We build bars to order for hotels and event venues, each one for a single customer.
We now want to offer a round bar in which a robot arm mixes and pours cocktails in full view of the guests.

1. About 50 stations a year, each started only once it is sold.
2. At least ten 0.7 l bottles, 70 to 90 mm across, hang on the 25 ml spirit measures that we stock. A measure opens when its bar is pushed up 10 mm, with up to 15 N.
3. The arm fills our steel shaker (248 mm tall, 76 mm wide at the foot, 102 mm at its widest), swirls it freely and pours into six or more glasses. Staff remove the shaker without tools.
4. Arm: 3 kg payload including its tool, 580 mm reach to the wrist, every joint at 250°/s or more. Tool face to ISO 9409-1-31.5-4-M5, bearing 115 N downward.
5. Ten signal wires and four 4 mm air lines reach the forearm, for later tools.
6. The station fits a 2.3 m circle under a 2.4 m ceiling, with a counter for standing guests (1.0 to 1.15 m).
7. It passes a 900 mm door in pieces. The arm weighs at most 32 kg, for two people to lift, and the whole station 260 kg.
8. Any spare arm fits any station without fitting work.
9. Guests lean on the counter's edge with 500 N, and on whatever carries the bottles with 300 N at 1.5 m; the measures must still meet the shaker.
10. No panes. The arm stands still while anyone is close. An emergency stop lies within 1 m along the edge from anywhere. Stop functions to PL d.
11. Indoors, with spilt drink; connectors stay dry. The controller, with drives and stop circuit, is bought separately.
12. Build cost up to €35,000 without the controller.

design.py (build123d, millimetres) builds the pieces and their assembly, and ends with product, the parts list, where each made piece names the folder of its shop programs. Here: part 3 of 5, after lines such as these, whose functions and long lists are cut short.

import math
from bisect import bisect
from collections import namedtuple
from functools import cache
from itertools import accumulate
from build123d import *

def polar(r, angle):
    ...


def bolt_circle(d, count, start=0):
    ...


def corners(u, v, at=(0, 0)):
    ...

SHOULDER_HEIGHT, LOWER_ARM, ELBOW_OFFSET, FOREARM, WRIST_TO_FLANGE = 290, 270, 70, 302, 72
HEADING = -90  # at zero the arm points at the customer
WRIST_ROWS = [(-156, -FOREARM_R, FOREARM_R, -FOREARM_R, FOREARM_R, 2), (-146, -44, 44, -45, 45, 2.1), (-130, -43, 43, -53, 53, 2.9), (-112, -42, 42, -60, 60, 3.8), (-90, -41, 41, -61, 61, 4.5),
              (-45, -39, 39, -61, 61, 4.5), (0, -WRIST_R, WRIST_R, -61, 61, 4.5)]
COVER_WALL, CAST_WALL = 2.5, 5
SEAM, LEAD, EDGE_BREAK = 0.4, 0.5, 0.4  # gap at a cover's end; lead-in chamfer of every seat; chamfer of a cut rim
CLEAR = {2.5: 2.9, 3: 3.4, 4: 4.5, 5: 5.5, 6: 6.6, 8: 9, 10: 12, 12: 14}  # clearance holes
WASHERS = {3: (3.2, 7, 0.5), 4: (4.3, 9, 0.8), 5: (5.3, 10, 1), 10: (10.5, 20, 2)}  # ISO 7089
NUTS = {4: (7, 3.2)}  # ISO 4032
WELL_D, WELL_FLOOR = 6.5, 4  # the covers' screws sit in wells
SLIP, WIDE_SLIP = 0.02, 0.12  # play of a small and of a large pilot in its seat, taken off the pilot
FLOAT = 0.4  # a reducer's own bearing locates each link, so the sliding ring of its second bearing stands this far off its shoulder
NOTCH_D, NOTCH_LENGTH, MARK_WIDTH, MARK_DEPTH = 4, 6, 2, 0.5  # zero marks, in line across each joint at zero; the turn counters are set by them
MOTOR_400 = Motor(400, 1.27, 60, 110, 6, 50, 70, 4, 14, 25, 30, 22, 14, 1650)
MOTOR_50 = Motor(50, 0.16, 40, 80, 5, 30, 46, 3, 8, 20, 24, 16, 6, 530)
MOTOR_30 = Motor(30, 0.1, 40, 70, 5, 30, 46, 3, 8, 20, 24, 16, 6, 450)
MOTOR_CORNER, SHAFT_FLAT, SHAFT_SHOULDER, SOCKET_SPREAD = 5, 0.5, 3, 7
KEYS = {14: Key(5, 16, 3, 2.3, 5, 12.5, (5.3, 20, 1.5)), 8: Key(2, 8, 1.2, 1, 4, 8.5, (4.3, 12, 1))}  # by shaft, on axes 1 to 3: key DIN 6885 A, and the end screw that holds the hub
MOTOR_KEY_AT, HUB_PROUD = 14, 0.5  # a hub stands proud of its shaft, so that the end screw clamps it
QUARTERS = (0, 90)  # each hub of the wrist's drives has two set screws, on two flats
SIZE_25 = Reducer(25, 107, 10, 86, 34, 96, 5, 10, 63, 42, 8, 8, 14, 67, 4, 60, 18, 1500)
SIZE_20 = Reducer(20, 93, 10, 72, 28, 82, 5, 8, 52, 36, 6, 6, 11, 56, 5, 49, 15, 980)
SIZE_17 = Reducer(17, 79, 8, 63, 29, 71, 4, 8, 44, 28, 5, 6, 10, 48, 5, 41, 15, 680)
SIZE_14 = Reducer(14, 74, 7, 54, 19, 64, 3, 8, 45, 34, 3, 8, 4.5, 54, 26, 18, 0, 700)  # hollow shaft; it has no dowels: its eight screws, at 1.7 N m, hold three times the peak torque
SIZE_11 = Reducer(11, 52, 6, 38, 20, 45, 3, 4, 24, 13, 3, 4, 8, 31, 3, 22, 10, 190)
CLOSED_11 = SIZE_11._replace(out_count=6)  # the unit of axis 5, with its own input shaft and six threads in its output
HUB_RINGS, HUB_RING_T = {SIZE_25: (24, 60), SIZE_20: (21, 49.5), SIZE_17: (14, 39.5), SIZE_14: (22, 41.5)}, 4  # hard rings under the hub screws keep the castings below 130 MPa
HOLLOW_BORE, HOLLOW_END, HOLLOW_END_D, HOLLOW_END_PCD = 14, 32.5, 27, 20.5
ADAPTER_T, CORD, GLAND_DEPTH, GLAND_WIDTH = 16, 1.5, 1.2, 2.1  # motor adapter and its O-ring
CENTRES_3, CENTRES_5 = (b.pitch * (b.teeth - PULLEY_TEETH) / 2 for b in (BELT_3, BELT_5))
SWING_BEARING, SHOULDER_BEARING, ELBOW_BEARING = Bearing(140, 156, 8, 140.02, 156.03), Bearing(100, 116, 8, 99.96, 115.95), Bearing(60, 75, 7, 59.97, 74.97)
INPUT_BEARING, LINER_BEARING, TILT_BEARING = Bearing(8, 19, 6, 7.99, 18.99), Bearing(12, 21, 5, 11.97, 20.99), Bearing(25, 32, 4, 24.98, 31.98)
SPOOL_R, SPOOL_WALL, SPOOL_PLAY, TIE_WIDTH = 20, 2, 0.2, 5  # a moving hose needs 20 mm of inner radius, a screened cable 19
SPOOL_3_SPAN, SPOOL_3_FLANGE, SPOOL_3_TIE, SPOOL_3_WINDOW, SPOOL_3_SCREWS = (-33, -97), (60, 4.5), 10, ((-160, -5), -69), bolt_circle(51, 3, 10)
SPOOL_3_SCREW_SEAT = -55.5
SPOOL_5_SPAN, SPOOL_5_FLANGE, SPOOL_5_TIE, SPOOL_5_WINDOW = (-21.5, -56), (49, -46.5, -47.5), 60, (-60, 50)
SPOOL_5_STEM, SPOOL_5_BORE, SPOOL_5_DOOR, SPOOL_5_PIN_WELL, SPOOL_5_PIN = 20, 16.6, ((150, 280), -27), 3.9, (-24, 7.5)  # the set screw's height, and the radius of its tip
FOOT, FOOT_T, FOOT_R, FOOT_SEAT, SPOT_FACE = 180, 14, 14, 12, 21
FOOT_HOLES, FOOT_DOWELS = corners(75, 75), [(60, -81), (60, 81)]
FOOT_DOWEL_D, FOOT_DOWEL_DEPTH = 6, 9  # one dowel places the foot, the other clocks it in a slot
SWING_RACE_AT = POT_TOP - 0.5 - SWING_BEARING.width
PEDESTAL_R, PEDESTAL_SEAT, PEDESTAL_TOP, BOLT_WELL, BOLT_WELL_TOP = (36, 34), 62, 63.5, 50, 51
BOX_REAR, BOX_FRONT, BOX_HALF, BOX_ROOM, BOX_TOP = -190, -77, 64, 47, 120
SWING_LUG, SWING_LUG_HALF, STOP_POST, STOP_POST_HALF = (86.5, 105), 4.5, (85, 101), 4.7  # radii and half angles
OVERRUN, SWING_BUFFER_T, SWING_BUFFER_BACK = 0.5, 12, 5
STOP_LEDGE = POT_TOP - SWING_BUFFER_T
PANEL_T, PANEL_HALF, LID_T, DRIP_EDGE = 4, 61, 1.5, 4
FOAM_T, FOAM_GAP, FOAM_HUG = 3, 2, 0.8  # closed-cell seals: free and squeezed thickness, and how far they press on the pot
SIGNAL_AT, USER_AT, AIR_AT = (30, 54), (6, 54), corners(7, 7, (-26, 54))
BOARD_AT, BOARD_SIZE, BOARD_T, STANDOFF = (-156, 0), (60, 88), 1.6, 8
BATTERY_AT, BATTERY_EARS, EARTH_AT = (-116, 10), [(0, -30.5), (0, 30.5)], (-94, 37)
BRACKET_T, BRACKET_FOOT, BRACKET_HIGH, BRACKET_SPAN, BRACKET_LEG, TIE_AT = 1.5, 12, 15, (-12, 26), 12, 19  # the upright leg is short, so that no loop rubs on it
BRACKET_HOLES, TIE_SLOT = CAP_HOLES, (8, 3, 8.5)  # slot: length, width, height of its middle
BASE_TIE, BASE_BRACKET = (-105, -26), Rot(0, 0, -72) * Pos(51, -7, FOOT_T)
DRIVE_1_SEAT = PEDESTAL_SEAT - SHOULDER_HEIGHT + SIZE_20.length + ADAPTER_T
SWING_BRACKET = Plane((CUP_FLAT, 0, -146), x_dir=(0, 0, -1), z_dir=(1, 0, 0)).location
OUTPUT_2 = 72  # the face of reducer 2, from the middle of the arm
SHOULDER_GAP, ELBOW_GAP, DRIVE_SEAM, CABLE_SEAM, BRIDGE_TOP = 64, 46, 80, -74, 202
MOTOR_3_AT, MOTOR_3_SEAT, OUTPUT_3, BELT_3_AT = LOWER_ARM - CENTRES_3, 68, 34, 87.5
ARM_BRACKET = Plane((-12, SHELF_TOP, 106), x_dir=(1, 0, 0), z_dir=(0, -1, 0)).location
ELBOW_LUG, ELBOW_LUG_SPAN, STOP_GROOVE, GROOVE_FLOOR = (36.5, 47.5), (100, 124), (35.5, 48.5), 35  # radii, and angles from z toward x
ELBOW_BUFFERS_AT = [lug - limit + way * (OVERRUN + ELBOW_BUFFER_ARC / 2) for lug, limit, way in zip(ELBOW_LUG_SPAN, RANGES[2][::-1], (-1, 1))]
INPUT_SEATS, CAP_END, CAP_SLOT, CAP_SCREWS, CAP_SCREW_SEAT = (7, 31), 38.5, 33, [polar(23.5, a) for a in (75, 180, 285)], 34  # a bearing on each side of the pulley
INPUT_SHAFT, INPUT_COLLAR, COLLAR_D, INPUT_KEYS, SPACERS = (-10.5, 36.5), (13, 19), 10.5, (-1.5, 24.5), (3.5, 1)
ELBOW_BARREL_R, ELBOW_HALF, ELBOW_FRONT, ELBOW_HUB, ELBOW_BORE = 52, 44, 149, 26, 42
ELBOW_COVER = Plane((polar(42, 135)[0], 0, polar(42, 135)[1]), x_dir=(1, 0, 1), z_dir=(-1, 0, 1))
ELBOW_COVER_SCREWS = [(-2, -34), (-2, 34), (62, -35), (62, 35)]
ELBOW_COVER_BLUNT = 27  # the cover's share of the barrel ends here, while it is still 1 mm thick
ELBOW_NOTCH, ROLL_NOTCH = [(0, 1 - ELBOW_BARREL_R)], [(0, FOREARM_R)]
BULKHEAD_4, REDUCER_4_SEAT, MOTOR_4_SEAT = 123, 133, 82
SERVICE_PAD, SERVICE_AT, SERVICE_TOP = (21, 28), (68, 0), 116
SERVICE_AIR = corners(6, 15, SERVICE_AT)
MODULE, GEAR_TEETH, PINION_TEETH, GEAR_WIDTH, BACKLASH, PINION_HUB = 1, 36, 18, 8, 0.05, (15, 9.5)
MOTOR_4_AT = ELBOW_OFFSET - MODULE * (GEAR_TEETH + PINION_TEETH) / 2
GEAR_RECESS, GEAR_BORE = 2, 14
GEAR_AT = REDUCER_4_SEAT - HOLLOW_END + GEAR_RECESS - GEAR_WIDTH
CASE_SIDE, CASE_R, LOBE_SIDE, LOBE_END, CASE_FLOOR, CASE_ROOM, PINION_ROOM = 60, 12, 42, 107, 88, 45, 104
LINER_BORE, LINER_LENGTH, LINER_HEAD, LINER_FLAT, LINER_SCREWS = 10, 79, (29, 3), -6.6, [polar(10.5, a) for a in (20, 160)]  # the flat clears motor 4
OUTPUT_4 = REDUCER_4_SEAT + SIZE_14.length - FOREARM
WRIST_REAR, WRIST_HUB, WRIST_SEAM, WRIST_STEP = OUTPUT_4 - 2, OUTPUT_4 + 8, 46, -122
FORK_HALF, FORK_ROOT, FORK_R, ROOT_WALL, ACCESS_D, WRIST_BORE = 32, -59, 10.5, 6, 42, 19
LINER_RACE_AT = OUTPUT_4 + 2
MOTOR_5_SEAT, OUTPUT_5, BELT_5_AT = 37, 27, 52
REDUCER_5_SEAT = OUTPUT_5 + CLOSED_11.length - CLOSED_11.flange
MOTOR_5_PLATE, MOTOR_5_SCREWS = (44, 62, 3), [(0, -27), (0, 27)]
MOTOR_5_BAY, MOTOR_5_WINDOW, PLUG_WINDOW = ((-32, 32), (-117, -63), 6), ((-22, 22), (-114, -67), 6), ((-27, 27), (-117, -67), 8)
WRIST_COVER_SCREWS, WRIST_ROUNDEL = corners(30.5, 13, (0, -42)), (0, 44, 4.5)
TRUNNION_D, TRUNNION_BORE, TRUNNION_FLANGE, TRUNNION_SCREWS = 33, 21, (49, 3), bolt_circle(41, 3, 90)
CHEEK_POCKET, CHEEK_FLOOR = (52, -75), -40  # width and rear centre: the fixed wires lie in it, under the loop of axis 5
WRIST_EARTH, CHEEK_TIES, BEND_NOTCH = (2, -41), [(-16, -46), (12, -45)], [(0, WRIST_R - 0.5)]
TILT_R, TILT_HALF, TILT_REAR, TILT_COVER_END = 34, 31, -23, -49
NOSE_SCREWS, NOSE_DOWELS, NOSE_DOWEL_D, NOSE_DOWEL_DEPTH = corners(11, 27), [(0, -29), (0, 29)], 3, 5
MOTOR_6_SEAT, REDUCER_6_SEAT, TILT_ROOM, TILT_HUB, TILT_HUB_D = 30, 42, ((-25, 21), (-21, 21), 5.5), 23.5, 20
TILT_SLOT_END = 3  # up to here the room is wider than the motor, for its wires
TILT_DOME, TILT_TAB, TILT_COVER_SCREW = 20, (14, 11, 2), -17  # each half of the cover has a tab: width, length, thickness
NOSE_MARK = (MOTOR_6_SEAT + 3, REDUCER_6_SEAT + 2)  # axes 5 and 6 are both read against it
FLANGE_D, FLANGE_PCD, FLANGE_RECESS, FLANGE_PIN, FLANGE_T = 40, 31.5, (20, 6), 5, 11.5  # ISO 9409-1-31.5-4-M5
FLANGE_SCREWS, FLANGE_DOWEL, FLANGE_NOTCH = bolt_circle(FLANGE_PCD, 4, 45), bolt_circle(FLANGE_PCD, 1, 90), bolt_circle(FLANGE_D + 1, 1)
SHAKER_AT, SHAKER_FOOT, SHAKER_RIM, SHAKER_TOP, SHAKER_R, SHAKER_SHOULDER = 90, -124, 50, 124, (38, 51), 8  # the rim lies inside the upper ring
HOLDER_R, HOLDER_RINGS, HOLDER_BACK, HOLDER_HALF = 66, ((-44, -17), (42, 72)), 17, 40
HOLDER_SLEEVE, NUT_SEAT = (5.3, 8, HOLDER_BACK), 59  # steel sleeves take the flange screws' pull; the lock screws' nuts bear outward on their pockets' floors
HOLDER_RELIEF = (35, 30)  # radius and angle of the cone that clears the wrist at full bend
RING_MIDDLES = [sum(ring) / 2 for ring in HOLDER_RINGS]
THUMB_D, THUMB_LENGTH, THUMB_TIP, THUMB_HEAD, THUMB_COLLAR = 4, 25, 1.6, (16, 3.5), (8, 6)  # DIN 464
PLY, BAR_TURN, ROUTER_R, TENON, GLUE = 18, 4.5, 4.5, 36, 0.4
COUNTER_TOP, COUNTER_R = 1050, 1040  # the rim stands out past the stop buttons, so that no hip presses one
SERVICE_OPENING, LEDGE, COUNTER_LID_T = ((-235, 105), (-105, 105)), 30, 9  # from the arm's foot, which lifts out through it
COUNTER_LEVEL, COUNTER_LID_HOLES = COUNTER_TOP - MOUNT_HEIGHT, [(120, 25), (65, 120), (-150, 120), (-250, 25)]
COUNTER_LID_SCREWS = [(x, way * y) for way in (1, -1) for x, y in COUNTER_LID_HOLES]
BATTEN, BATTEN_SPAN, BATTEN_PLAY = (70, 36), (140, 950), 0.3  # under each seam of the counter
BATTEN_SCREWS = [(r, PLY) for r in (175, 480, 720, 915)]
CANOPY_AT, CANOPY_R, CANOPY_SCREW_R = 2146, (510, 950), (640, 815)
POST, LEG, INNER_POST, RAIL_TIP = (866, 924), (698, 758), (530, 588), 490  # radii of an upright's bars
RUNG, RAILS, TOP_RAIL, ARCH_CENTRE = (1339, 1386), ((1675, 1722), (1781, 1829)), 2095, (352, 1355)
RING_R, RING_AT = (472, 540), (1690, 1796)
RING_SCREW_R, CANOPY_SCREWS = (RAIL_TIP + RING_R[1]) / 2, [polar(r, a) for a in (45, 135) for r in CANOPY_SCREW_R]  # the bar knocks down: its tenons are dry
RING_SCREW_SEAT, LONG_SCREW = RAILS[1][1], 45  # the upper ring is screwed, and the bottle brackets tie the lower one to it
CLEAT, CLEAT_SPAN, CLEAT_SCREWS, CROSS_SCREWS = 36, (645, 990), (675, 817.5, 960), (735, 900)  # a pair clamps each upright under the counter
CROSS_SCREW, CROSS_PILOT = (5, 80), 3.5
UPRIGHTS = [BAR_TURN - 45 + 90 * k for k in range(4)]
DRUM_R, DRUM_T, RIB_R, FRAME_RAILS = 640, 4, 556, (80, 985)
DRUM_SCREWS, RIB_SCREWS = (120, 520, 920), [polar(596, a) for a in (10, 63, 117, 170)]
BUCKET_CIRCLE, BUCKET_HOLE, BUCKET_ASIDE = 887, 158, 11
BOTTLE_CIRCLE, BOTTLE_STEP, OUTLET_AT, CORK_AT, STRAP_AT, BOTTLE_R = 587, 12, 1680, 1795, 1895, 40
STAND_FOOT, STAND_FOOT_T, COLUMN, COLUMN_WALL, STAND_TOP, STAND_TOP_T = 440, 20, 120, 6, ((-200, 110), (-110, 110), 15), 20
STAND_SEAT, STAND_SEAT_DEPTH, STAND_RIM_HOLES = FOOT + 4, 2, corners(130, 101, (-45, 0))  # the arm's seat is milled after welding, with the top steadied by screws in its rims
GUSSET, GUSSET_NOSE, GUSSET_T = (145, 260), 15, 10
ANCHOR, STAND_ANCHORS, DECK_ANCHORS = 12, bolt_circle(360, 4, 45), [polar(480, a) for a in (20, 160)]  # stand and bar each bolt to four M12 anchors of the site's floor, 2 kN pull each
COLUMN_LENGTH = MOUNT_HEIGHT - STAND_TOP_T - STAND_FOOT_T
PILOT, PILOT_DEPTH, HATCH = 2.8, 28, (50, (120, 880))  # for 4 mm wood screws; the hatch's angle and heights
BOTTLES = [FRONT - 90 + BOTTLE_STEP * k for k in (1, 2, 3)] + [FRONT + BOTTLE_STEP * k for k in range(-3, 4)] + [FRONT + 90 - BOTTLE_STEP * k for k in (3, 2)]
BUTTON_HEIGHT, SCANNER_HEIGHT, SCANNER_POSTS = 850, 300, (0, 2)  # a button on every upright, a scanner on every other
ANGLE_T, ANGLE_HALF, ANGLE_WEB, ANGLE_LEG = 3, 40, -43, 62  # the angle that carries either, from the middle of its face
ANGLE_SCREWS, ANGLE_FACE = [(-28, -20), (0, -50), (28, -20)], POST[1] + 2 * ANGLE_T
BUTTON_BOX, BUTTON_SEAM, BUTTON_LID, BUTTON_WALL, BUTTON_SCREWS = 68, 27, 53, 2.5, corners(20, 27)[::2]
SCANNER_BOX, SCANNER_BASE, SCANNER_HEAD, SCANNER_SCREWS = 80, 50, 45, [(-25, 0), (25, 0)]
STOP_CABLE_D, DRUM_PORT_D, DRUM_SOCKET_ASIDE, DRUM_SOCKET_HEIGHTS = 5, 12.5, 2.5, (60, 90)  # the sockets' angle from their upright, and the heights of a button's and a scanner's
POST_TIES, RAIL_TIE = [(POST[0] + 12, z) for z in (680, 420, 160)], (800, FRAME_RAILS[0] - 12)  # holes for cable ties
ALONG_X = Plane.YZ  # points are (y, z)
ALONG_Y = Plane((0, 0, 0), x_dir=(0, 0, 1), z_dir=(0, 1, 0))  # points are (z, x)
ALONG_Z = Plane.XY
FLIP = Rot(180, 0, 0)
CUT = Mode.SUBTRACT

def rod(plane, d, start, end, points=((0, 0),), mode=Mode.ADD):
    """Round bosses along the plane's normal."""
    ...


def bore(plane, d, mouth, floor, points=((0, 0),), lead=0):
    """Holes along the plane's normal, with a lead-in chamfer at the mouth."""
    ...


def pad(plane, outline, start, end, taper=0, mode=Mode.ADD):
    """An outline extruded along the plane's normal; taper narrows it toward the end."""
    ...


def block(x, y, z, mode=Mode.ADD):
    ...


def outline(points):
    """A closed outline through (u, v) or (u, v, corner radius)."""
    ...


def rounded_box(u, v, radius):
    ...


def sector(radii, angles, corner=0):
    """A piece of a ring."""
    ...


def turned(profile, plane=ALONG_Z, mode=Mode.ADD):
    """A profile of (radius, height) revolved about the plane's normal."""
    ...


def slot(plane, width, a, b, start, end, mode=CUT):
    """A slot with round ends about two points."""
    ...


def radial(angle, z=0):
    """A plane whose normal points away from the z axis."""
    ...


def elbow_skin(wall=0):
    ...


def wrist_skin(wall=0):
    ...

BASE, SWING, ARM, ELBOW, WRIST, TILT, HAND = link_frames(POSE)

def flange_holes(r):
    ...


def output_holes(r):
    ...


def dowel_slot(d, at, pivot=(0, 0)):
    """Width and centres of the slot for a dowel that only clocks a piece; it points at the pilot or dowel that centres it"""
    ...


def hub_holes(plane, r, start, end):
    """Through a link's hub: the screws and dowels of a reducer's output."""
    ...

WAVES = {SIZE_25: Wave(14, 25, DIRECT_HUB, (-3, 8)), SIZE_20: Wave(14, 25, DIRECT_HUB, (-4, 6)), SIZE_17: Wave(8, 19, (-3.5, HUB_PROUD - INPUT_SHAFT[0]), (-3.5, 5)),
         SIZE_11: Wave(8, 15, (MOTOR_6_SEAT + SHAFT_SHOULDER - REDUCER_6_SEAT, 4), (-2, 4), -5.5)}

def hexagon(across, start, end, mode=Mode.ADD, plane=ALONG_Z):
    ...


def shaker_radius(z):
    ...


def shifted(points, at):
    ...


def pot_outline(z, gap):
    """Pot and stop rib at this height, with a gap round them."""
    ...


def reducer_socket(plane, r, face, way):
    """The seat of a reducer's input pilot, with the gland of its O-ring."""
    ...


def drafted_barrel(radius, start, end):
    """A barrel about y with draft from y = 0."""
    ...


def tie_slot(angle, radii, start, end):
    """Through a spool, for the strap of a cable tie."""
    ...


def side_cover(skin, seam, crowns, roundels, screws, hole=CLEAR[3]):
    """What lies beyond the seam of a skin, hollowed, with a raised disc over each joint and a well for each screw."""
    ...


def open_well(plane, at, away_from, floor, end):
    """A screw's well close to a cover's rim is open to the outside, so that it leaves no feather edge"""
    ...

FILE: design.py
def make_elbow_spool():
    """Lines the elbow's bore and reaches out under the cable cover, so that the harness passes the bore at rest"""
    (inner, outer), (flange, thick), seat = SPOOL_3_SPAN, SPOOL_3_FLANGE, -ELBOW_GAP - ELBOW_BEARING.width
    pilot, inside = (ELBOW_BORE - SPOOL_PLAY) / 2, SPOOL_R - SPOOL_WALL
    with BuildPart() as spool:
        turned([(inside, inner, 1), (pilot, inner, 0.5), (pilot, seat), (flange / 2, seat), (flange / 2, seat - thick, 1), (SPOOL_R, seat - thick), (SPOOL_R, outer, 0.8), (inside, outer, 0.8)], ALONG_Y)
        pad(ALONG_Y, sector((inside - 1, SPOOL_R + 1), SPOOL_3_WINDOW[0]), SPOOL_3_WINDOW[1], outer, mode=CUT)
        tie_slot(SPOOL_3_TIE, (inside - 1, SPOOL_R + 1), outer + 10, outer + 12)
        bore(ALONG_Y, CLEAR[3], seat, seat - thick, SPOOL_3_SCREWS)
        bore(ALONG_Y, WELL_D, seat - thick, SPOOL_3_SCREW_SEAT, SPOOL_3_SCREWS)
    return spool.part


def make_elbow_cover():
    with BuildPart() as room:
        add(elbow_skin(COVER_WALL))
        bore(ELBOW_COVER, WELL_D + 4, -1, 60, ELBOW_COVER_SCREWS)
    with BuildPart() as cover:
        drafted_barrel(ELBOW_BARREL_R, -ELBOW_HALF, ELBOW_HALF)
        pad(ELBOW_COVER, outline(corners(ELBOW_COVER_BLUNT, 60)), -5, 60, mode=Mode.INTERSECT)
        add(elbow_skin())
        rod(ELBOW_COVER, 400, 0, 100, mode=Mode.INTERSECT)
        add(room.part, mode=CUT)
        for u, v in ELBOW_COVER_SCREWS:
            open_well(ELBOW_COVER, (u, v), (u, 0), WELL_FLOOR, 60)
        bore(ELBOW_COVER, CLEAR[3], 0, WELL_FLOOR, ELBOW_COVER_SCREWS)
    return cover.part


def gear_case_outline():
    wide, narrow, low = CASE_SIDE / 2, LOBE_SIDE / 2, MOTOR_4_AT - ELBOW_OFFSET - LOBE_SIDE / 2
    half = [(narrow, low, 6), (narrow, -wide - 4, 8), (wide, -wide + 5, 8), (wide, wide, CASE_R)]
    return outline(half + [(-u, v, r) for u, v, r in half[::-1]])


def make_gear_case():
    """Carries motor 4, and is centred on the tail of its reducer; z runs along axis 4"""
    motor = (0, MOTOR_4_AT - ELBOW_OFFSET)
    with BuildPart() as case:
        pad(ALONG_Z, gear_case_outline(), MOTOR_4_SEAT, BULKHEAD_4)
        block((-CASE_SIDE, CASE_SIDE), (-CASE_SIDE, -CASE_SIDE / 2), (LOBE_END, BULKHEAD_4), CUT)
        bore(ALONG_Z, SIZE_14.pilot, BULKHEAD_4, REDUCER_4_SEAT - SIZE_14.spigot - 0.5, lead=LEAD)
        bore(ALONG_Z, CASE_ROOM, BULKHEAD_4, CASE_FLOOR)
        bore(ALONG_Z, LINER_BEARING.bore, MOTOR_4_SEAT, CASE_FLOOR, lead=LEAD)
        bore(ALONG_Z, 3, MOTOR_4_SEAT, CASE_FLOOR, LINER_SCREWS)
        bore(ALONG_Z, MOTOR_50.pilot, MOTOR_4_SEAT, PINION_ROOM, [motor], LEAD)
        bore(ALONG_Z, 3, MOTOR_4_SEAT, MOTOR_4_SEAT + 9, shifted(bolt_circle(MOTOR_50.pcd, 4, 45), motor))
        bore(ALONG_Z, 3, BULKHEAD_4, BULKHEAD_4 - 11, flange_holes(SIZE_14)[1::2])
    return case.part


def gear_outline(teeth):
    """Involute teeth of 20 degrees; one points along x."""
    pitch = MODULE * teeth / 2
    root, tip, base = pitch - 1.25 * MODULE, pitch + MODULE, pitch * math.cos(math.radians(20))

    def half(r):
        involute = [math.tan(a) - a for a in (math.radians(20), math.acos(min(base / r, 1)))]
        return math.degrees((math.pi * MODULE / 2 - BACKLASH) / (2 * pitch) + involute[0] - involute[1])

    flank = (max(root, base), pitch, tip)
    with BuildSketch() as gear:
        with BuildLine():
            for at in (360 * k / teeth for k in range(teeth)):
                for way in (-1, 1):
                    ThreePointArc(*[polar(r, at + way * half(r)) for r in flank])
                    if base > root:
                        Line(polar(root, at + way * half(root)), polar(base, at + way * half(base)))
                Line(polar(tip, at - half(tip)), polar(tip, at + half(tip)))
                Line(polar(root, at + half(root)), polar(root, at + 360 / teeth - half(root)))
        make_face()
    return gear.sketch


def make_roll_gear():
    with BuildPart() as gear:
        pad(ALONG_Z, gear_outline(GEAR_TEETH), 0, GEAR_WIDTH)
        bore(ALONG_Z, HOLLOW_END_D, GEAR_WIDTH, GEAR_WIDTH - GEAR_RECESS, lead=0.3)
        bore(ALONG_Z, GEAR_BORE, 0, GEAR_WIDTH)
        bore(ALONG_Z, CLEAR[3], 0, GEAR_WIDTH, bolt_circle(HOLLOW_END_PCD, 3))
    return gear.part


def make_roll_pinion():
    with BuildPart() as pinion:
        pad(ALONG_Z, gear_outline(PINION_TEETH), 0, GEAR_WIDTH)
        rod(ALONG_Z, PINION_HUB[0], -PINION_HUB[1], 0)
        bore(ALONG_Z, MOTOR_50.shaft, -PINION_HUB[1], GEAR_WIDTH, lead=0.3)
        for angle in QUARTERS:
            bore(radial(angle, -PINION_HUB[1] / 2), 3, 0, PINION_HUB[0])
    return pinion.part


def make_cable_liner():
    """Keeps the wrist's wires off the spinning shaft of reducer 4. Its head is screwed to the gear case; its tip runs in a sealed bearing, which also shuts the grease in"""
    head, thick = LINER_HEAD
    with BuildPart() as liner:
        rod(ALONG_Z, LINER_BEARING.shaft, 0, LINER_LENGTH)
        chamfer(liner.edges().sort_by(Axis.Z)[-1], 0.3)
        rod(ALONG_Z, head, -thick, 0)
        block((-head, head), (-head, LINER_FLAT), (-thick, 0), CUT)
        bore(ALONG_Z, LINER_BORE, -thick, LINER_LENGTH, lead=1)
        bore(ALONG_Z, LINER_BORE, LINER_LENGTH, 0, lead=0.4)
        bore(ALONG_Z, CLEAR[3], -thick, 0, LINER_SCREWS)
    return liner.part


# ================================================================ wrist
@cache
def wrist_room():
    with BuildPart() as room:
        add(wrist_skin(CAST_WALL))
        block((WRIST_HUB + 3, FORK_ROOT - ROOT_WALL), (8 - WRIST_SEAM, MOTOR_5_SEAT - 8), (-60, 60), Mode.INTERSECT)
        pad(ALONG_Y, rounded_box(*MOTOR_5_WINDOW), 0, 70)
        pad(ALONG_Y, rounded_box(*PLUG_WINDOW), -70, 0)
    return room.part


def fork_gap():
    return rounded_box((FORK_ROOT, 70), (-FORK_HALF, FORK_HALF), FORK_R)

def make_wrist_housing():
    with BuildPart() as housing:
        add(wrist_skin())
        bore(ALONG_X, 200, WRIST_REAR, WRIST_REAR - 20)
        for way in (-1, 1):
            block((WRIST_STEP, 60), (way * WRIST_SEAM, way * 80), (-60, 60), CUT)
            bore(ALONG_Y, 3, way * WRIST_SEAM, way * (WRIST_SEAM - 9), WRIST_COVER_SCREWS)
        pad(ALONG_Z, fork_gap(), -60, 60, mode=CUT)
        add(wrist_room(), mode=CUT)
        bore(ALONG_X, ACCESS_D, FORK_ROOT + 1, WRIST_HUB)  # lets the driver at the hub's screws
        bore(ALONG_X, SIZE_14.out, WRIST_REAR, OUTPUT_4, lead=LEAD)
        bore(ALONG_X, WRIST_BORE, OUTPUT_4, WRIST_HUB)
        bore(ALONG_X, LINER_BEARING.seat, OUTPUT_4, LINER_RACE_AT + LINER_BEARING.width, lead=LEAD)
        bore(ALONG_X, CLEAR[3], OUTPUT_4, WRIST_HUB, output_holes(SIZE_14))
        pad(ALONG_Y, rounded_box(*MOTOR_5_BAY), MOTOR_5_SEAT, WRIST_SEAM, mode=CUT)
        bore(ALONG_Y, 3, MOTOR_5_SEAT, MOTOR_5_SEAT - 8, [(v, -CENTRES_5) for _, v in MOTOR_5_SCREWS])
        bore(ALONG_Y, CLOSED_11.od + 2, WRIST_SEAM, REDUCER_5_SEAT)
        bore(ALONG_Y, CLOSED_11.body, REDUCER_5_SEAT, FORK_HALF, lead=LEAD)
        bore(ALONG_Y, 3, REDUCER_5_SEAT, FORK_HALF, flange_holes(CLOSED_11))
        slot(ALONG_Y, CHEEK_POCKET[0], (0, CHEEK_POCKET[1]), (0, 0), -WRIST_SEAM, CHEEK_FLOOR)
        bore(ALONG_Y, TRUNNION_D, CHEEK_FLOOR, -FORK_HALF, lead=LEAD)
        bore(ALONG_Y, 3, CHEEK_FLOOR, FORK_R - FORK_HALF, TRUNNION_SCREWS + CHEEK_TIES + [WRIST_EARTH])
        bore(ALONG_X, NOTCH_D, WRIST_REAR, WRIST_REAR + NOTCH_LENGTH, ROLL_NOTCH)
        bore(ALONG_Y, NOTCH_D, WRIST_SEAM, FORK_HALF, BEND_NOTCH)
    return housing.part


@cache
def make_wrist_cover():
    with BuildPart() as cover:
        add(side_cover(wrist_skin, WRIST_SEAM, [WRIST_ROWS[-1][4]], [WRIST_ROUNDEL], WRIST_COVER_SCREWS))
        bore(ALONG_X, 200, WRIST_STEP + SEAM, WRIST_REAR - 20)
    return cover.part


def make_trunnion():
    """The hollow pin on the cable side of axis 5"""
    neck = -CHEEK_FLOOR - TILT_HALF
    with BuildPart() as pin:
        rod(ALONG_Z, TILT_BEARING.shaft, 0, neck + TILT_BEARING.width)
        chamfer(pin.edges().sort_by(Axis.Z)[-1], 0.3)
        rod(ALONG_Z, TILT_BEARING.bore + 2, 0, neck - FLOAT)
        turned([(0, 0), ((TRUNNION_D - SLIP) / 2, 0), ((TRUNNION_D - SLIP) / 2, neck - 2.5), (TRUNNION_D / 2 - LEAD, neck - 2), (0, neck - 2)])
        rod(ALONG_Z, TRUNNION_FLANGE[0], -TRUNNION_FLANGE[1], 0)
        bore(ALONG_Z, TRUNNION_BORE, -TRUNNION_FLANGE[1], 30, lead=1)
        bore(ALONG_Z, TRUNNION_BORE, neck + TILT_BEARING.width, 0, lead=1)
        bore(ALONG_Z, CLEAR[3], -TRUNNION_FLANGE[1], 0, TRUNNION_SCREWS)
    return pin.part


def make_wrist_spool():
    """Its stem is pinned in the tilt housing and passes the trunnion with play, so that the wires of motor 6 lie at rest in it"""
    (inner, outer), (flange, under, floor), (pin, tip) = SPOOL_5_SPAN, SPOOL_5_FLANGE, SPOOL_5_PIN
    stem, way, inside = (SPOOL_5_STEM - SPOOL_PLAY) / 2, SPOOL_5_BORE / 2, SPOOL_R - SPOOL_WALL
    with BuildPart() as spool:
        turned([(way, inner), (stem, inner, 0.5), (stem, under + 3), (stem + 6, under), (flange / 2, under), (flange / 2, floor), (SPOOL_R, floor), (SPOOL_R, outer, 0.8), (inside, outer),
                (inside, floor), (way, floor, 4)], ALONG_Y)
        pad(ALONG_Y, sector((tip - 2.5, way + 0.5), (55, 125), 1), inner, inner - 8)
        bore(ALONG_X, 3.1, stem + 1, tip, [(pin, 0)])
        pad(ALONG_Y, sector((way - 1, stem + 1), SPOOL_5_DOOR[0]), inner, SPOOL_5_DOOR[1], mode=CUT)
        pad(ALONG_Y, sector((inside - 1, SPOOL_R + 1), SPOOL_5_WINDOW), floor, outer + 1.6, mode=CUT)
        tie_slot(SPOOL_5_TIE, (inside - 2, SPOOL_R + 2), under + 1, floor - 1.5)
    return spool.part


def make_tilt_housing():
    """z runs along axis 6, x along axis 5 toward the drive side."""
    with BuildPart() as housing:
        rod(ALONG_Z, 2 * TILT_R, TILT_REAR, MOTOR_6_SEAT)
        block((-TILT_HALF, TILT_HALF), (-50, 50), (-50, 70), Mode.INTERSECT)
        pad(ALONG_Z, rounded_box(*TILT_ROOM), TILT_REAR, TILT_SLOT_END, mode=CUT)
        pad(ALONG_Z, rounded_box(TILT_ROOM[1], *TILT_ROOM[1:]), TILT_SLOT_END, MOTOR_6_SEAT, mode=CUT)
        bore(ALONG_Z, 3, MOTOR_6_SEAT, MOTOR_6_SEAT - 11, NOSE_SCREWS)
        bore(ALONG_Z, NOSE_DOWEL_D, MOTOR_6_SEAT, MOTOR_6_SEAT - NOSE_DOWEL_DEPTH, NOSE_DOWELS)
        bore(ALONG_Y, 3, -TILT_R, TILT_R, [(TILT_COVER_SCREW, 0)])
        bore(ALONG_X, CLOSED_11.body + 2, TILT_HALF, OUTPUT_5 + 1.5)
        bore(ALONG_X, CLOSED_11.out, OUTPUT_5 + 1.5, OUTPUT_5, lead=LEAD)
        hub_holes(ALONG_X, CLOSED_11, OUTPUT_5, 0)
        bore(ALONG_X, TILT_HUB_D, 0, TILT_HUB)
        bore(ALONG_X, TILT_BEARING.seat, -TILT_HALF, TILT_BEARING.width - TILT_HALF, lead=0.3)
        bore(ALONG_X, TILT_BEARING.od - 3, -TILT_HALF, TILT_BEARING.width + FLOAT - TILT_HALF)
        bore(ALONG_X, SPOOL_5_STEM, -TILT_HALF, 0)
        bore(ALONG_Z, 3, MOTOR_6_SEAT, 0, [(SPOOL_5_PIN[0], 0)])
        bore(ALONG_Z, SPOOL_5_PIN_WELL, MOTOR_6_SEAT, MOTOR_6_SEAT - 11, [(SPOOL_5_PIN[0], 0)])
    return housing.part


def make_tilt_nose():
    """The front of the tilt housing, and the adapter between motor 6 and its reducer."""
    with BuildPart() as nose:
        turned([(0, MOTOR_6_SEAT), (TILT_R, MOTOR_6_SEAT), (TILT_R - 1, REDUCER_6_SEAT, 1), (0, REDUCER_6_SEAT)])
        block((-TILT_HALF, TILT_HALF), (-50, 50), (0, 70), Mode.INTERSECT)
        reducer_socket(ALONG_Z, SIZE_11, REDUCER_6_SEAT, -1)
        bore(ALONG_Z, MOTOR_30.pilot, MOTOR_6_SEAT, REDUCER_6_SEAT, lead=LEAD)
        bore(ALONG_Z, 3, REDUCER_6_SEAT, MOTOR_6_SEAT, bolt_circle(MOTOR_30.pcd, 4, 45) + flange_holes(SIZE_11))
        bore(ALONG_Z, CLEAR[3], REDUCER_6_SEAT, MOTOR_6_SEAT, NOSE_SCREWS)
        bore(ALONG_Z, NOSE_DOWEL_D, MOTOR_6_SEAT, MOTOR_6_SEAT + NOSE_DOWEL_DEPTH, NOSE_DOWELS[1:])
        slot(ALONG_Z, *dowel_slot(NOSE_DOWEL_D, *NOSE_DOWELS), MOTOR_6_SEAT, MOTOR_6_SEAT + NOSE_DOWEL_DEPTH)
        slot(ALONG_X, MARK_WIDTH, *((0, z) for z in NOSE_MARK), TILT_HALF - MARK_DEPTH, TILT_HALF)
    return nose.part


@cache
def make_tilt_cover():
    """One half; the lower one goes on last, once motor 6 is plugged."""
    width, length, t = TILT_TAB

    def dome(wall):
        turned([(0, TILT_REAR), (TILT_R - wall, TILT_REAR), (TILT_R - wall, TILT_COVER_END + wall, TILT_DOME - wall), (0, TILT_COVER_END + wall)])
        block((wall - TILT_HALF, TILT_HALF - wall), (SEAM / 2 - wall, 50), (-60, 0), Mode.INTERSECT)

    with BuildPart() as room:
        dome(t)
    with BuildPart() as cover:
        dome(0)
        pad(ALONG_Y, rounded_box((TILT_REAR - 8, TILT_REAR + length), (-width / 2, width / 2), 4), TILT_R - 1, TILT_R + t)
        bore(ALONG_Z, 2 * TILT_R, TILT_REAR, 0)
        add(room.part, mode=CUT)
        bore(ALONG_Y, CLEAR[3], 0, TILT_R + t, [(TILT_COVER_SCREW, 0)])
    return cover.part


def make_tool_flange():
    """ISO 9409-1-31.5-4-M5; its face lies at z = 0."""
    with BuildPart() as flange:
        rod(ALONG_Z, FLANGE_D, -FLANGE_T, 0)
        chamfer(flange.edges().filter_by(GeomType.CIRCLE), LEAD)
        bore(ALONG_Z, FLANGE_RECESS[0], 0, -FLANGE_RECESS[1], lead=LEAD)
        bore(ALONG_Z, SIZE_11.out, -FLANGE_T, REDUCER_6_SEAT + SIZE_11.length - WRIST_TO_FLANGE, lead=0.3)
        hub_holes(ALONG_Z, SIZE_11, 0, -FLANGE_T)
        bore(ALONG_Z, 5, 0, -FLANGE_T, FLANGE_SCREWS)
        bore(ALONG_Z, FLANGE_PIN, 0, -6, FLANGE_DOWEL)
        bore(ALONG_Z, NOTCH_D, -FLANGE_T, NOTCH_D - FLANGE_T, FLANGE_NOTCH)
    return flange.part


def make_shaker_holder():
    """Two rings on a back plate: the shaker's taper seats in them. The upper thumb screw bears on its shoulder and keeps it in; the lower one steadies it."""
    shaker = Plane((SHAKER_AT, 0, 0))
    with BuildPart() as holder:
        for low, high in HOLDER_RINGS:
            with BuildSketch(Plane.XY.offset(low)):
                with Locations((SHAKER_AT, 0)):
                    Circle(HOLDER_R)
                add(outline([(0, -HOLDER_HALF), (HOLDER_BACK, -HOLDER_HALF), (SHAKER_AT - 20, 4 - HOLDER_R), (SHAKER_AT - 20, HOLDER_R - 4), (HOLDER_BACK, HOLDER_HALF), (0, HOLDER_HALF)]))
            extrude(amount=high - low)
        block((0, HOLDER_BACK), (-HOLDER_HALF, HOLDER_HALF), (HOLDER_RINGS[0][0], HOLDER_RINGS[1][1]))
        fillet(holder.faces().sort_by(Axis.Z)[0].edges() + holder.faces().sort_by(Axis.Z)[-1].edges(), 2)
        turned([(0, SHAKER_FOOT), (SHAKER_R[0], SHAKER_FOOT), (shaker_radius(SHAKER_TOP), SHAKER_TOP), (0, SHAKER_TOP)], shaker, CUT)
        edge, (out, up) = HOLDER_RELIEF[0], polar(2 * HOLDER_R, HOLDER_RELIEF[1])
        turned([(edge, 0), (edge + out, 0), (edge + out, up)], ALONG_X, CUT)
        turned([(0, 0), (FLANGE_RECESS[0] / 2 - 0.1, 0), (FLANGE_RECESS[0] / 2 - 0.1, -2), (FLANGE_RECESS[0] / 2 - 0.6, -2.5), (0, -2.5)], ALONG_X)
        bore(ALONG_X, HOLDER_SLEEVE[1] + 0.2, 0, HOLDER_BACK, FLANGE_SCREWS)
        bore(ALONG_X, FLANGE_PIN + 0.2, 0, 7, FLANGE_DOWEL)
        for z in RING_MIDDLES:
            bore(radial(0, z), CLEAR[THUMB_D], SHAKER_AT, SHAKER_AT + HOLDER_R)
            hexagon(NUTS[THUMB_D][0] - 0.06, SHAKER_AT, SHAKER_AT + NUT_SEAT, CUT, radial(0, z))
    return holder.part


# ================================================================ bar
def relieved(points, mode=CUT):
    """Dog bones: (u, v) of an inside corner and the way out of it; the router leaves room for a square edge"""
    reach = ROUTER_R / math.sqrt(2) - 0.1
    with Locations(*[(u + i * reach, v + j * reach) for u, v, i, j in points]):
        Circle(ROUTER_R, mode=mode)


def bar(u, v, mode=Mode.ADD):
    with Locations((sum(u) / 2, sum(v) / 2)):
        Rectangle(abs(u[1] - u[0]), abs(v[1] - v[0]), mode=mode)


def tenon(at, shoulder, way):
    bar((at - TENON / 2, at + TENON / 2), (shoulder, shoulder + way * PLY))
    relieved([(at + side * TENON / 2, shoulder, side, way) for side in (-1, 1)])


def mortises(radii):
    """Through mortises for the two uprights that stand on one half of the bar."""
    with BuildSketch() as one:
        Rectangle(TENON + GLUE, PLY + GLUE)
        relieved([(u, v, -math.copysign(1, u), -math.copysign(1, v)) for u, v in corners((TENON + GLUE) / 2, (PLY + GLUE) / 2)], Mode.ADD)
    return [Rot(0, 0, angle) * Pos(r, 0) * one.sketch.face() for angle in (45, 135) for r in radii]


def round_inside_corners(sketch, radius):
    face = sketch.face()
    inside = [v for v in face.vertices() if sum(face.is_inside((v.X + u, v.Y + w, 0)) for u, w in bolt_circle(2, 12, 7)) > 7]
    fillet(inside, radius)


@cache
def make_upright():
    """One piece from the floor to the canopy, which fills its slot in the counter. Drawn in the flat: x is the radius from the arm, y the height above the floor."""
    under = COUNTER_TOP - PLY
    with BuildPart() as upright:
        with BuildSketch() as frame:
            with Locations(ARCH_CENTRE):
                Circle(LEG[1] - ARCH_CENTRE[0])
                Circle(LEG[0] - ARCH_CENTRE[0], mode=CUT)
            bar((RAIL_TIP, POST[0]), (ARCH_CENTRE[1], RAILS[0][1]), Mode.INTERSECT)
            bar(LEG, (COUNTER_TOP, ARCH_CENTRE[1]))
            bar(POST, (COUNTER_TOP, CANOPY_AT))
            bar((LEG[0], COUNTER_R), (under, COUNTER_TOP))
            bar(INNER_POST, (RAILS[0][0], CANOPY_AT))
            bar((sum(LEG) / 2, POST[0]), RUNG)
            bar((INNER_POST[0], POST[0]), (TOP_RAIL, CANOPY_AT))
            for rail in RAILS:
                bar((RAIL_TIP, POST[0]), rail)
            round_inside_corners(frame, 6)
            for z in RING_AT:
                bar((RAIL_TIP, RING_R[1]), (z, z + PLY + GLUE), CUT)
                relieved([(RING_R[1], z, -1, 1), (RING_R[1], z + PLY + GLUE, -1, -1)])
            for span in (INNER_POST, POST):
                tenon(sum(span) / 2, CANOPY_AT, 1)
            add(outline([(DRUM_R, 0), (POST[1], 0), (POST[1], FRAME_RAILS[1], 6), (COUNTER_R, under), (DRUM_R, under)]))
            add(rounded_box((LEG[1], POST[0]), FRAME_RAILS, 6), mode=CUT)
            relieved([(LEG[0], under, -1, 1)])
        extrude(amount=PLY)
        bore(ALONG_Z, CLEAR[CROSS_SCREW[0]], 0, PLY, [(r, under - CLEAT / 2) for r in CROSS_SCREWS] + POST_TIES + [RAIL_TIE])
        bore(ALONG_Z, PILOT, 0, PLY, [(ANGLE_FACE + back, z + up) for z in (BUTTON_HEIGHT, SCANNER_HEIGHT) for up, back in ANGLE_SCREWS])
        bore(ALONG_X, PILOT, DRUM_R, DRUM_R + PILOT_DEPTH, [(z, PLY / 2) for z in DRUM_SCREWS])
        bore(ALONG_Y, PILOT, CANOPY_AT, CANOPY_AT - PILOT_DEPTH, [(PLY / 2, r) for r in CANOPY_SCREW_R])
        bore(ALONG_Y, PILOT, RING_SCREW_SEAT, RING_SCREW_SEAT - 2 * PLY, [(PLY / 2, RING_SCREW_R)])
        bore(ALONG_Y, CLEAR[4], RING_SCREW_SEAT, RING_SCREW_SEAT - PLY, [(PLY / 2, RING_SCREW_R)], lead=1.75)
    return upright.part


@cache
def make_cleat(hole):
    """The screws pass one cleat of a pair and the upright, and bite in the other; the counter is screwed down on both"""
    with BuildPart() as cleat:
        block(CLEAT_SPAN, (-CLEAT / 2, CLEAT / 2), (-CLEAT, 0))
        bore(ALONG_Z, PILOT, 0, -PILOT_DEPTH, [(r, 0) for r in CLEAT_SCREWS])
        bore(ALONG_Y, hole, CLEAT / 2, -CLEAT / 2, [(-CLEAT / 2, r) for r in CROSS_SCREWS], (CROSS_SCREW[0] - hole / 2) * (hole > CROSS_SCREW[0]))
    return cleat.part


@cache
def make_switch_angle():
    """Screwed to the side of a post; its face, at z = 0, carries a stop button or a scanner"""
    t = ANGLE_T
    with BuildPart() as angle:
        pad(ALONG_Y, outline([(0, ANGLE_HALF), (-t, ANGLE_HALF), (-t, ANGLE_WEB, t), (-ANGLE_LEG, ANGLE_WEB), (-ANGLE_LEG, ANGLE_WEB - t), (0, ANGLE_WEB - t, 2 * t)]), -ANGLE_HALF, ANGLE_HALF)
        fillet(angle.edges().filter_by(Axis.Z).group_by(Axis.X)[-1] + angle.edges().filter_by(Axis.X).group_by(Axis.Z)[0], 5)
        bore(ALONG_Z, 4, 0, -t, BUTTON_SCREWS)
        bore(ALONG_Z, CLEAR[5], 0, -t, SCANNER_SCREWS)
        bore(ALONG_X, CLEAR[4], ANGLE_WEB, ANGLE_WEB - t, ANGLE_SCREWS)
    return angle.part


def half_ring(inside, outside):
    Circle(outside)
    if inside:
        Circle(inside, mode=CUT)
    bar((-outside, outside), (-outside, 0), CUT)


def service_opening(more=0):
    return rounded_box(*((low - more, high + more) for low, high in SERVICE_OPENING), 8 + more)


def lid_pilots(front):
    turn = Rot(0, 0, HEADING - BAR_TURN + 180 * front)
    return [(p.X, p.Y) for p in ((turn * Pos(*at)).position for at in COUNTER_LID_SCREWS) if p.Y > 0]


def pot_surround(x, y, gap, thickness):
    with BuildPart() as sheet:
        with BuildSketch():
            add(service_opening(LEDGE))
            add(pot_outline(COUNTER_LEVEL, gap), mode=CUT)
            bar(x, y, Mode.INTERSECT)
        extrude(amount=thickness)
        bore(ALONG_Z, CLEAR[4], 0, thickness, COUNTER_LID_SCREWS)
    return sheet.part


@cache
def make_counter_lid():
    """Left or right half. The lids stand on the counter as a kerb, and squeeze the seals"""
    return pot_surround((-COUNTER_R, COUNTER_R), (SEAM / 2, COUNTER_R), 1.5, COUNTER_LID_T)


def make_counter_seal(front):
    """The two close round the pot; their seam lies across that of the lids"""
    return pot_surround((0, COUNTER_R if front else -COUNTER_R), (-COUNTER_R, COUNTER_R), -FOAM_HUG, FOAM_T)


@cache
def make_batten():
    """Joins the counter's halves, and carries their overhang from the drum"""
    with BuildPart() as batten:
        block(BATTEN_SPAN, (-BATTEN[0] / 2, BATTEN[0] / 2), (-BATTEN[1], 0))
        bore(ALONG_Z, PILOT, 0, -PILOT_DEPTH, [(r, way * y) for r, y in BATTEN_SCREWS for way in (-1, 1)])
    return batten.part


def seam_screws():
    return [(way * r, y) for r, y in BATTEN_SCREWS for way in (-1, 1)]


def cleat_screws():
    return [tuple((Rot(0, 0, angle) * Pos(r, side * (PLY + CLEAT) / 2)).position)[:2] for angle in (45, 135) for side in (-1, 1) for r in CLEAT_SCREWS]


def upright_slots():
    """The uprights slide in from the counter's edge."""
    half = (PLY + GLUE) / 2
    with BuildSketch() as one:
        bar((LEG[0] - GLUE, COUNTER_R + 1), (-half, half))
        relieved([(LEG[0] - GLUE, side * half, 1, -side) for side in (-1, 1)], Mode.ADD)
    return [Rot(0, 0, angle) * one.sketch.face() for angle in (45, 135)]


def make_counter(front):
    with BuildPart() as counter:
        with BuildSketch():
            half_ring(0, COUNTER_R)
            add([Rot(0, 0, HEADING - BAR_TURN + 180 * front) * service_opening(), *upright_slots()], mode=CUT)
        extrude(amount=PLY)
        bore(ALONG_Z, CLEAR[4], PLY, 0, RIB_SCREWS + seam_screws() + cleat_screws(), lead=1.75)
        bore(ALONG_Z, PILOT, PLY, 0, lid_pilots(front))
        if front:
            bore(ALONG_Z, BUCKET_HOLE, 0, PLY, [polar(BUCKET_CIRCLE, at + way * BUCKET_ASIDE) for at in (45, 135) for way in (-1, 1)])
    return counter.part


@cache
def make_canopy():
    with BuildPart() as canopy:
        with BuildSketch():
            half_ring(*CANOPY_R)
            add(mortises((sum(INNER_POST) / 2, sum(POST) / 2)), mode=CUT)
        extrude(amount=PLY)
        bore(ALONG_Z, CLEAR[4], PLY, 0, CANOPY_SCREWS, lead=1.75)
    return canopy.part


@cache
def make_bottle_ring():
    with BuildPart() as ring:
        rod(ALONG_Z, 2 * RING_R[1], 0, PLY)
        bore(ALONG_Z, 2 * RING_R[0], 0, PLY)
        for angle in BOTTLES:
            bore(radial(angle, PLY / 2), PILOT, RING_R[1], RING_R[1] - PILOT_DEPTH)
        bore(ALONG_Z, PILOT, 0, PLY, [polar(RING_SCREW_R, angle) for angle in UPRIGHTS])
    return ring.part


@cache
def make_deck():
    """The floor inside the drum, round the foot of the stand"""
    with BuildPart() as deck:
        with BuildSketch():
            half_ring(STAND_FOOT / 2 + 1, DRUM_R - DRUM_T)
        extrude(amount=PLY)
        bore(ALONG_Z, CLEAR[ANCHOR], PLY, 0, DECK_ANCHORS)
    return deck.part


@cache
def make_drum_rib():
    """Inside the upper edge of each half of the drum, between the battens"""
    with BuildPart() as rib:
        with BuildSketch():
            half_ring(RIB_R, DRUM_R - DRUM_T)
            bar((-DRUM_R, DRUM_R), (0, BATTEN[0] / 2 + BATTEN_PLAY), CUT)
        extrude(amount=PLY)
        bore(ALONG_Z, PILOT, PLY, 0, RIB_SCREWS)
    return rib.part


def drum_ports():
    """Angle and height of the sockets in one half: of its two buttons, and of its scanner."""
    return [(angle + DRUM_SOCKET_ASIDE, DRUM_SOCKET_HEIGHTS[n]) for angle, n in ((45, 0), (135, 0), (135, 1))]


def make_drum(rear):
    """The rear half has a hatch for the controller and its cables"""
    with BuildPart() as drum:
        with BuildSketch():
            half_ring(DRUM_R - DRUM_T, DRUM_R)
        extrude(amount=COUNTER_TOP - PLY)
        block((-COUNTER_R, COUNTER_R), (0, BATTEN[0] / 2 + BATTEN_PLAY), (COUNTER_TOP - PLY - BATTEN[1], COUNTER_TOP), CUT)
        for angle in (45, 135):
            bore(radial(angle), CLEAR[4], DRUM_R - DRUM_T - 0.02, DRUM_R + 1, [(0, z) for z in DRUM_SCREWS], lead=1.75)
        for port in drum_ports():
            bore(radial(*port), DRUM_PORT_D, DRUM_R - 2 * DRUM_T, DRUM_R + 1)
        if rear:
            with BuildSketch(radial(-HATCH[0] / 2)):
                bar((DRUM_R - 20, DRUM_R + 20), HATCH[1])
            revolve(axis=Axis.Z, revolution_arc=HATCH[0], mode=CUT)
    return drum.part


def make_stand_foot():
    with BuildPart() as foot:
        rod(ALONG_Z, STAND_FOOT, 0, STAND_FOOT_T)
        bore(ALONG_Z, 60, 0, STAND_FOOT_T)  # vents the column
        bore(ALONG_Z, CLEAR[ANCHOR], STAND_FOOT_T, 0, STAND_ANCHORS)
    return foot.part


@cache
def make_stand_gusset():
    with BuildPart() as gusset:
        pad(ALONG_Z, outline([(0, 0), (GUSSET[0], 0), (GUSSET[0], GUSSET_NOSE), (GUSSET_NOSE, GUSSET[1]), (0, GUSSET[1])]), 0, GUSSET_T)
    return gusset.part


def make_stand_column():
    with BuildPart() as column:
        with BuildSketch():
            RectangleRounded(COLUMN, COLUMN, 2 * COLUMN_WALL)
            RectangleRounded(COLUMN - 2 * COLUMN_WALL, COLUMN - 2 * COLUMN_WALL, COLUMN_WALL, mode=CUT)
        extrude(amount=COLUMN_LENGTH)
    return column.part


def make_stand_top():
    rim = STAND_TOP_T + STAND_SEAT_DEPTH
    with BuildPart() as top:
        pad(ALONG_Z, rounded_box(*STAND_TOP), 0, rim)
        block(STAND_TOP[0], (-STAND_SEAT / 2, STAND_SEAT / 2), (STAND_TOP_T, rim), CUT)
        bore(ALONG_Z, CLEAR[6], rim, 0, STAND_RIM_HOLES)
        bore(ALONG_Z, 10, STAND_TOP_T, 0, FOOT_HOLES)
        bore(ALONG_Z, FOOT_DOWEL_D, STAND_TOP_T, 0, FOOT_DOWELS)
    return top.part


# ================================================================ places
X, Y, Z = Vector(1, 0, 0), Vector(0, 1, 0), Vector(0, 0, 1)


def facing(origin, z, x):
    return Plane(origin, x_dir=x, z_dir=z).location


def point(frame, *p):
    return [round(v, 3) for v in (frame * Pos(*p)).position]


def way(frame, v):
    return [round(c, 6) for c in (frame * Pos(v)).position - frame.position]


def spots(frame, points, z, flipped=False):
    return [frame * Pos(u, v, z) * (FLIP if flipped else Pos()) for u, v in points]


def motor_screws(frame, m):
    return spots(frame, bolt_circle(m.pcd, 4, 45), -m.flange, True)


def on_flats(frame, z):
    """Two set screws M3 x 4, whose tips bear on the flats of a wrist drive's shaft."""
    return [frame * radial(angle, z).location * Pos(0, 0, MOTOR_50.shaft / 2 - SHAFT_FLAT + 4) for angle in QUARTERS]


def in_keyway(frame, shaft, z):
    return frame * facing((shaft / 2 - KEYS[shaft].shaft_depth, 0, z), X, Z)


def on_cap(frame, m):
    return frame * Pos(0, 0, -m.length) * FLIP


def gland(frame):
    return frame * Pos(0, 0, -GLAND_DEPTH / 2)


# reducers: z points to the output; the first output is fast to the base, the others ride on the next link
REDUCER_1 = SWING * facing((0, 0, DRIVE_1_SEAT - ADAPTER_T), -Z, -Y)
REDUCER_2 = SWING * facing((0, OUTPUT_2 - SIZE_25.length, 0), Y, -X)
REDUCER_3 = ARM * facing((0, OUTPUT_3 + SIZE_17.length, LOWER_ARM), -Y, Z)
REDUCER_4 = ELBOW * facing((REDUCER_4_SEAT, 0, ELBOW_OFFSET), X, Y)
REDUCER_5 = WRIST * facing((0, OUTPUT_5 + CLOSED_11.length, 0), -Y, Z)
REDUCER_6 = TILT * facing((REDUCER_6_SEAT, 0, 0), X, -Z)
HUB_1 = BASE * facing((0, 0, PEDESTAL_SEAT + SIZE_20.length), -Z, X)
HUB_2 = ARM * facing((0, OUTPUT_2 - SIZE_25.length, 0), Y, Z)
HUB_3 = ELBOW * facing((0, OUTPUT_3 + SIZE_17.length, 0), -Y, Z)
HUB_4 = WRIST * facing((OUTPUT_4 - SIZE_14.length, 0, 0), X, Y)
HUB_5 = TILT * facing((0, OUTPUT_5 + CLOSED_11.length, 0), -Y, Z)
HUB_6 = HAND * facing((REDUCER_6_SEAT - WRIST_TO_FLANGE, 0, 0), X, Y)
MOTOR_1, MOTOR_2 = REDUCER_1 * Pos(0, 0, -ADAPTER_T), REDUCER_2 * Pos(0, 0, -ADAPTER_T)
PLATE_3 = ARM * facing((0, MOTOR_3_SEAT, MOTOR_3_AT), Y, Z)
MOTOR_3 = PLATE_3 * Rot(0, 0, 90)
MOTOR_4 = ELBOW * facing((MOTOR_4_SEAT, 0, MOTOR_4_AT), X, Y)
PLATE_5 = WRIST * facing((-CENTRES_5, MOTOR_5_SEAT, 0), Y, X)
MOTOR_5 = PLATE_5 * Rot(0, 0, -90)
MOTOR_6 = TILT * facing((MOTOR_6_SEAT, 0, 0), X, -Z)
INPUT_3 = REDUCER_3 * Rot(0, 180, 0)  # x points at the motor
INPUT_SHAFT_3 = REDUCER_3 * FLIP
SHAFT_ENDS = [motor * Pos(0, 0, MOTOR_400.reach + HUB_PROUD) for motor in (MOTOR_1, MOTOR_2, MOTOR_3)]
INPUT_ENDS = [REDUCER_3 * Pos(0, 0, WAVES[SIZE_17].span[1]), INPUT_3 * Pos(0, 0, INPUT_SHAFT[1] + HUB_PROUD)]
PULLEYS_3 = [MOTOR_3 * Pos(0, 0, BELT_3_AT - MOTOR_3_SEAT), ARM * facing((0, BELT_3_AT, LOWER_ARM), -Y, Z)]
PULLEYS_5 = [MOTOR_5 * Pos(0, 0, BELT_5_AT - MOTOR_5_SEAT), WRIST * facing((0, BELT_5_AT, 0), -Y, Z)]
INPUT_BEARINGS = [INPUT_3 * Pos(0, 0, z) for z in INPUT_SEATS]
GEAR_CASE = ELBOW * facing((0, 0, ELBOW_OFFSET), X, Y)

GEAR = GEAR_CASE * Pos(0, 0, GEAR_AT)
PINION = MOTOR_4 * Pos(0, 0, GEAR_AT - MOTOR_4_SEAT)
SWING_RACE = BASE * Pos(0, 0, SWING_RACE_AT)
SHOULDER_RACE, ELBOW_RACE = ARM * facing((0, -SHOULDER_GAP, 0), -Y, Z), ARM * facing((0, -ELBOW_GAP, LOWER_ARM), -Y, Z)
TILT_RACE, TRUNNION = WRIST * facing((0, -TILT_HALF, 0), Y, Z), WRIST * facing((0, CHEEK_FLOOR, 0), Y, Z)
LINER_RACE = WRIST * facing((LINER_RACE_AT, 0, 0), X, Y)
TILT_BODY, FLANGE = TILT * ALONG_X.location, HAND * ALONG_X.location
SWING_SIDE, ARM_SIDE, ELBOW_SIDE, WRIST_SIDE, TILT_SIDE = (link * ALONG_Y.location for link in (SWING, ARM, ELBOW, WRIST, TILT))
HUB_SEATS = [BASE * Pos(0, 0, BOLT_WELL_TOP) * FLIP, ARM_SIDE * Pos(0, 0, DRIVE_SEAM), ELBOW_SIDE * Pos(0, 0, ELBOW_HUB) * FLIP, WRIST * facing((WRIST_HUB, 0, 0), X, Y)]
PANEL = BASE * facing((BOX_REAR - PANEL_T, 0, 0), X, Y)
BOARD, BATTERY = BASE * Pos(*BOARD_AT, FOOT_T + STANDOFF), BASE * Pos(*BATTERY_AT, FOOT_T)
BRACKETS = [BASE * BASE_BRACKET, SWING * SWING_BRACKET, ARM * ARM_BRACKET, on_cap(MOTOR_4, MOTOR_50)]
TIE_MOUNTS = [*spots(WRIST_SIDE, CHEEK_TIES, CHEEK_FLOOR, True), BASE * Pos(*BASE_TIE, FOOT_T) * Rot(0, 0, -90),
              BRACKETS[3] * Pos(*BRACKET_HOLES[0], BRACKET_T) * Rot(0, 0, 180)]
BUFFER_BACK = BASE * facing((-STOP_POST[1] - SWING_BUFFER_BACK, 0, STOP_LEDGE + SWING_BUFFER_T / 2), -X, Y)
ELBOW_BUFFERS = [ELBOW_SIDE * Pos(0, 0, GROOVE_FLOOR) * Rot(0, 0, angle) for angle in ELBOW_BUFFERS_AT]
UNIONS, PORTS = spots(PANEL, AIR_AT, 0, True), spots(ELBOW, SERVICE_AIR, SERVICE_TOP)
SIGNAL_SOCKET, SOCKETS = PANEL * Pos(*SIGNAL_AT) * FLIP, spots(PANEL, [USER_AT], 0, True) + spots(ELBOW, [SERVICE_AT], SERVICE_TOP)
TILT_HALVES = [TILT_BODY * Rot(0, 0, 180), TILT_BODY]
LOCK_TIPS = shaker_radius(RING_MIDDLES[0] + THUMB_TIP), SHAKER_R[1] + SHAKER_RIM - RING_MIDDLES[1] + THUMB_TIP
LOCK_SCREWS = [FLANGE * Pos(0, z, SHAKER_AT + tip + THUMB_LENGTH) for z, tip in zip(RING_MIDDLES, LOCK_TIPS)]
LOCK_NUTS = spots(FLANGE, [(0, z) for z in RING_MIDDLES], SHAKER_AT + NUT_SEAT, True)
BAR = Rot(0, 0, BAR_TURN)
HALVES = [BAR * Rot(0, 0, 180), BAR]  # front, rear
PANELS = [Rot(0, 0, angle) * Pos(0, PLY / 2, 0) * Rot(90, 0, 0) for angle in UPRIGHTS]
GUSSETS = [Rot(0, 0, 90 * k) * Pos(COLUMN / 2, GUSSET_T / 2, STAND_FOOT_T) * Rot(90, 0, 0) for k in range(4)]
OUTWARD = [Rot(0, 0, angle) for angle in UPRIGHTS]
CLEATS = [[out * Pos(0, side * (PLY + CLEAT) / 2, COUNTER_TOP - PLY) for out in OUTWARD] for side in (1, -1)]
BUTTONS = [out * facing((ANGLE_FACE, -ANGLE_WEB - PLY / 2, BUTTON_HEIGHT), X, Y) for out in OUTWARD]
SCANNERS = [BUTTONS[k] * Pos(0, SCANNER_HEIGHT - BUTTON_HEIGHT) for k in SCANNER_POSTS]
DRUM_SOCKETS = [radial(UPRIGHTS[k] + DRUM_SOCKET_ASIDE, z).location * Pos(0, 0, DRUM_R) for posts, z in zip((range(len(UPRIGHTS)), SCANNER_POSTS), DRUM_SOCKET_HEIGHTS) for k in posts]
STATIONS = [Rot(0, 0, angle) * Pos(BOTTLE_CIRCLE, 0, OUTLET_AT) for angle in BOTTLES]
DRINKS = {  # colour, height, length of the shoulder, stations from the left
    "Juice bottle": ("#e6b84f", 250, 40, (0, 1, 2, 10, 11)), "Lime bottle": ("#a3a25e", 272, 66, (3, 8)), "Syrup bottle": ("#b52a3a", 270, 66, (4, 6, 9)),
    "Vodka bottle": ("#c9d2d8", 228, 30, (5,)), "Liqueur bottle": ("#4a2024", 222, 34, (7,))}
HUNG = {k + 1: f"{name}-{n}" for name, drink in DRINKS.items() for n, k in enumerate(drink[3], 1)}  # the bottle on each measure


# Every set of screws or washers: standard, the link that it rides on, and its places.
# The arm's screws are of class 12.9 and go in with thread locker
SCREWS = {
    "Foot washer": ("ISO7089 M10", "frame", spots(BASE, FOOT_HOLES, FOOT_SEAT)),
    "Foot bolt": ("ISO4762 M10x25", "frame", spots(BASE, FOOT_HOLES, FOOT_SEAT + WASHERS[10][2])),
    "Hub 1 screw": ("ISO4762 M6x25", "frame", spots(HUB_SEATS[0], output_holes(SIZE_20), HUB_RING_T)),
    "Buffer washer": ("ISO7089 M4", "frame", [BUFFER_BACK]),
    "Buffer screw": ("ISO7380 M4x12", "frame", [BUFFER_BACK * Pos(0, 0, WASHERS[4][2])]),
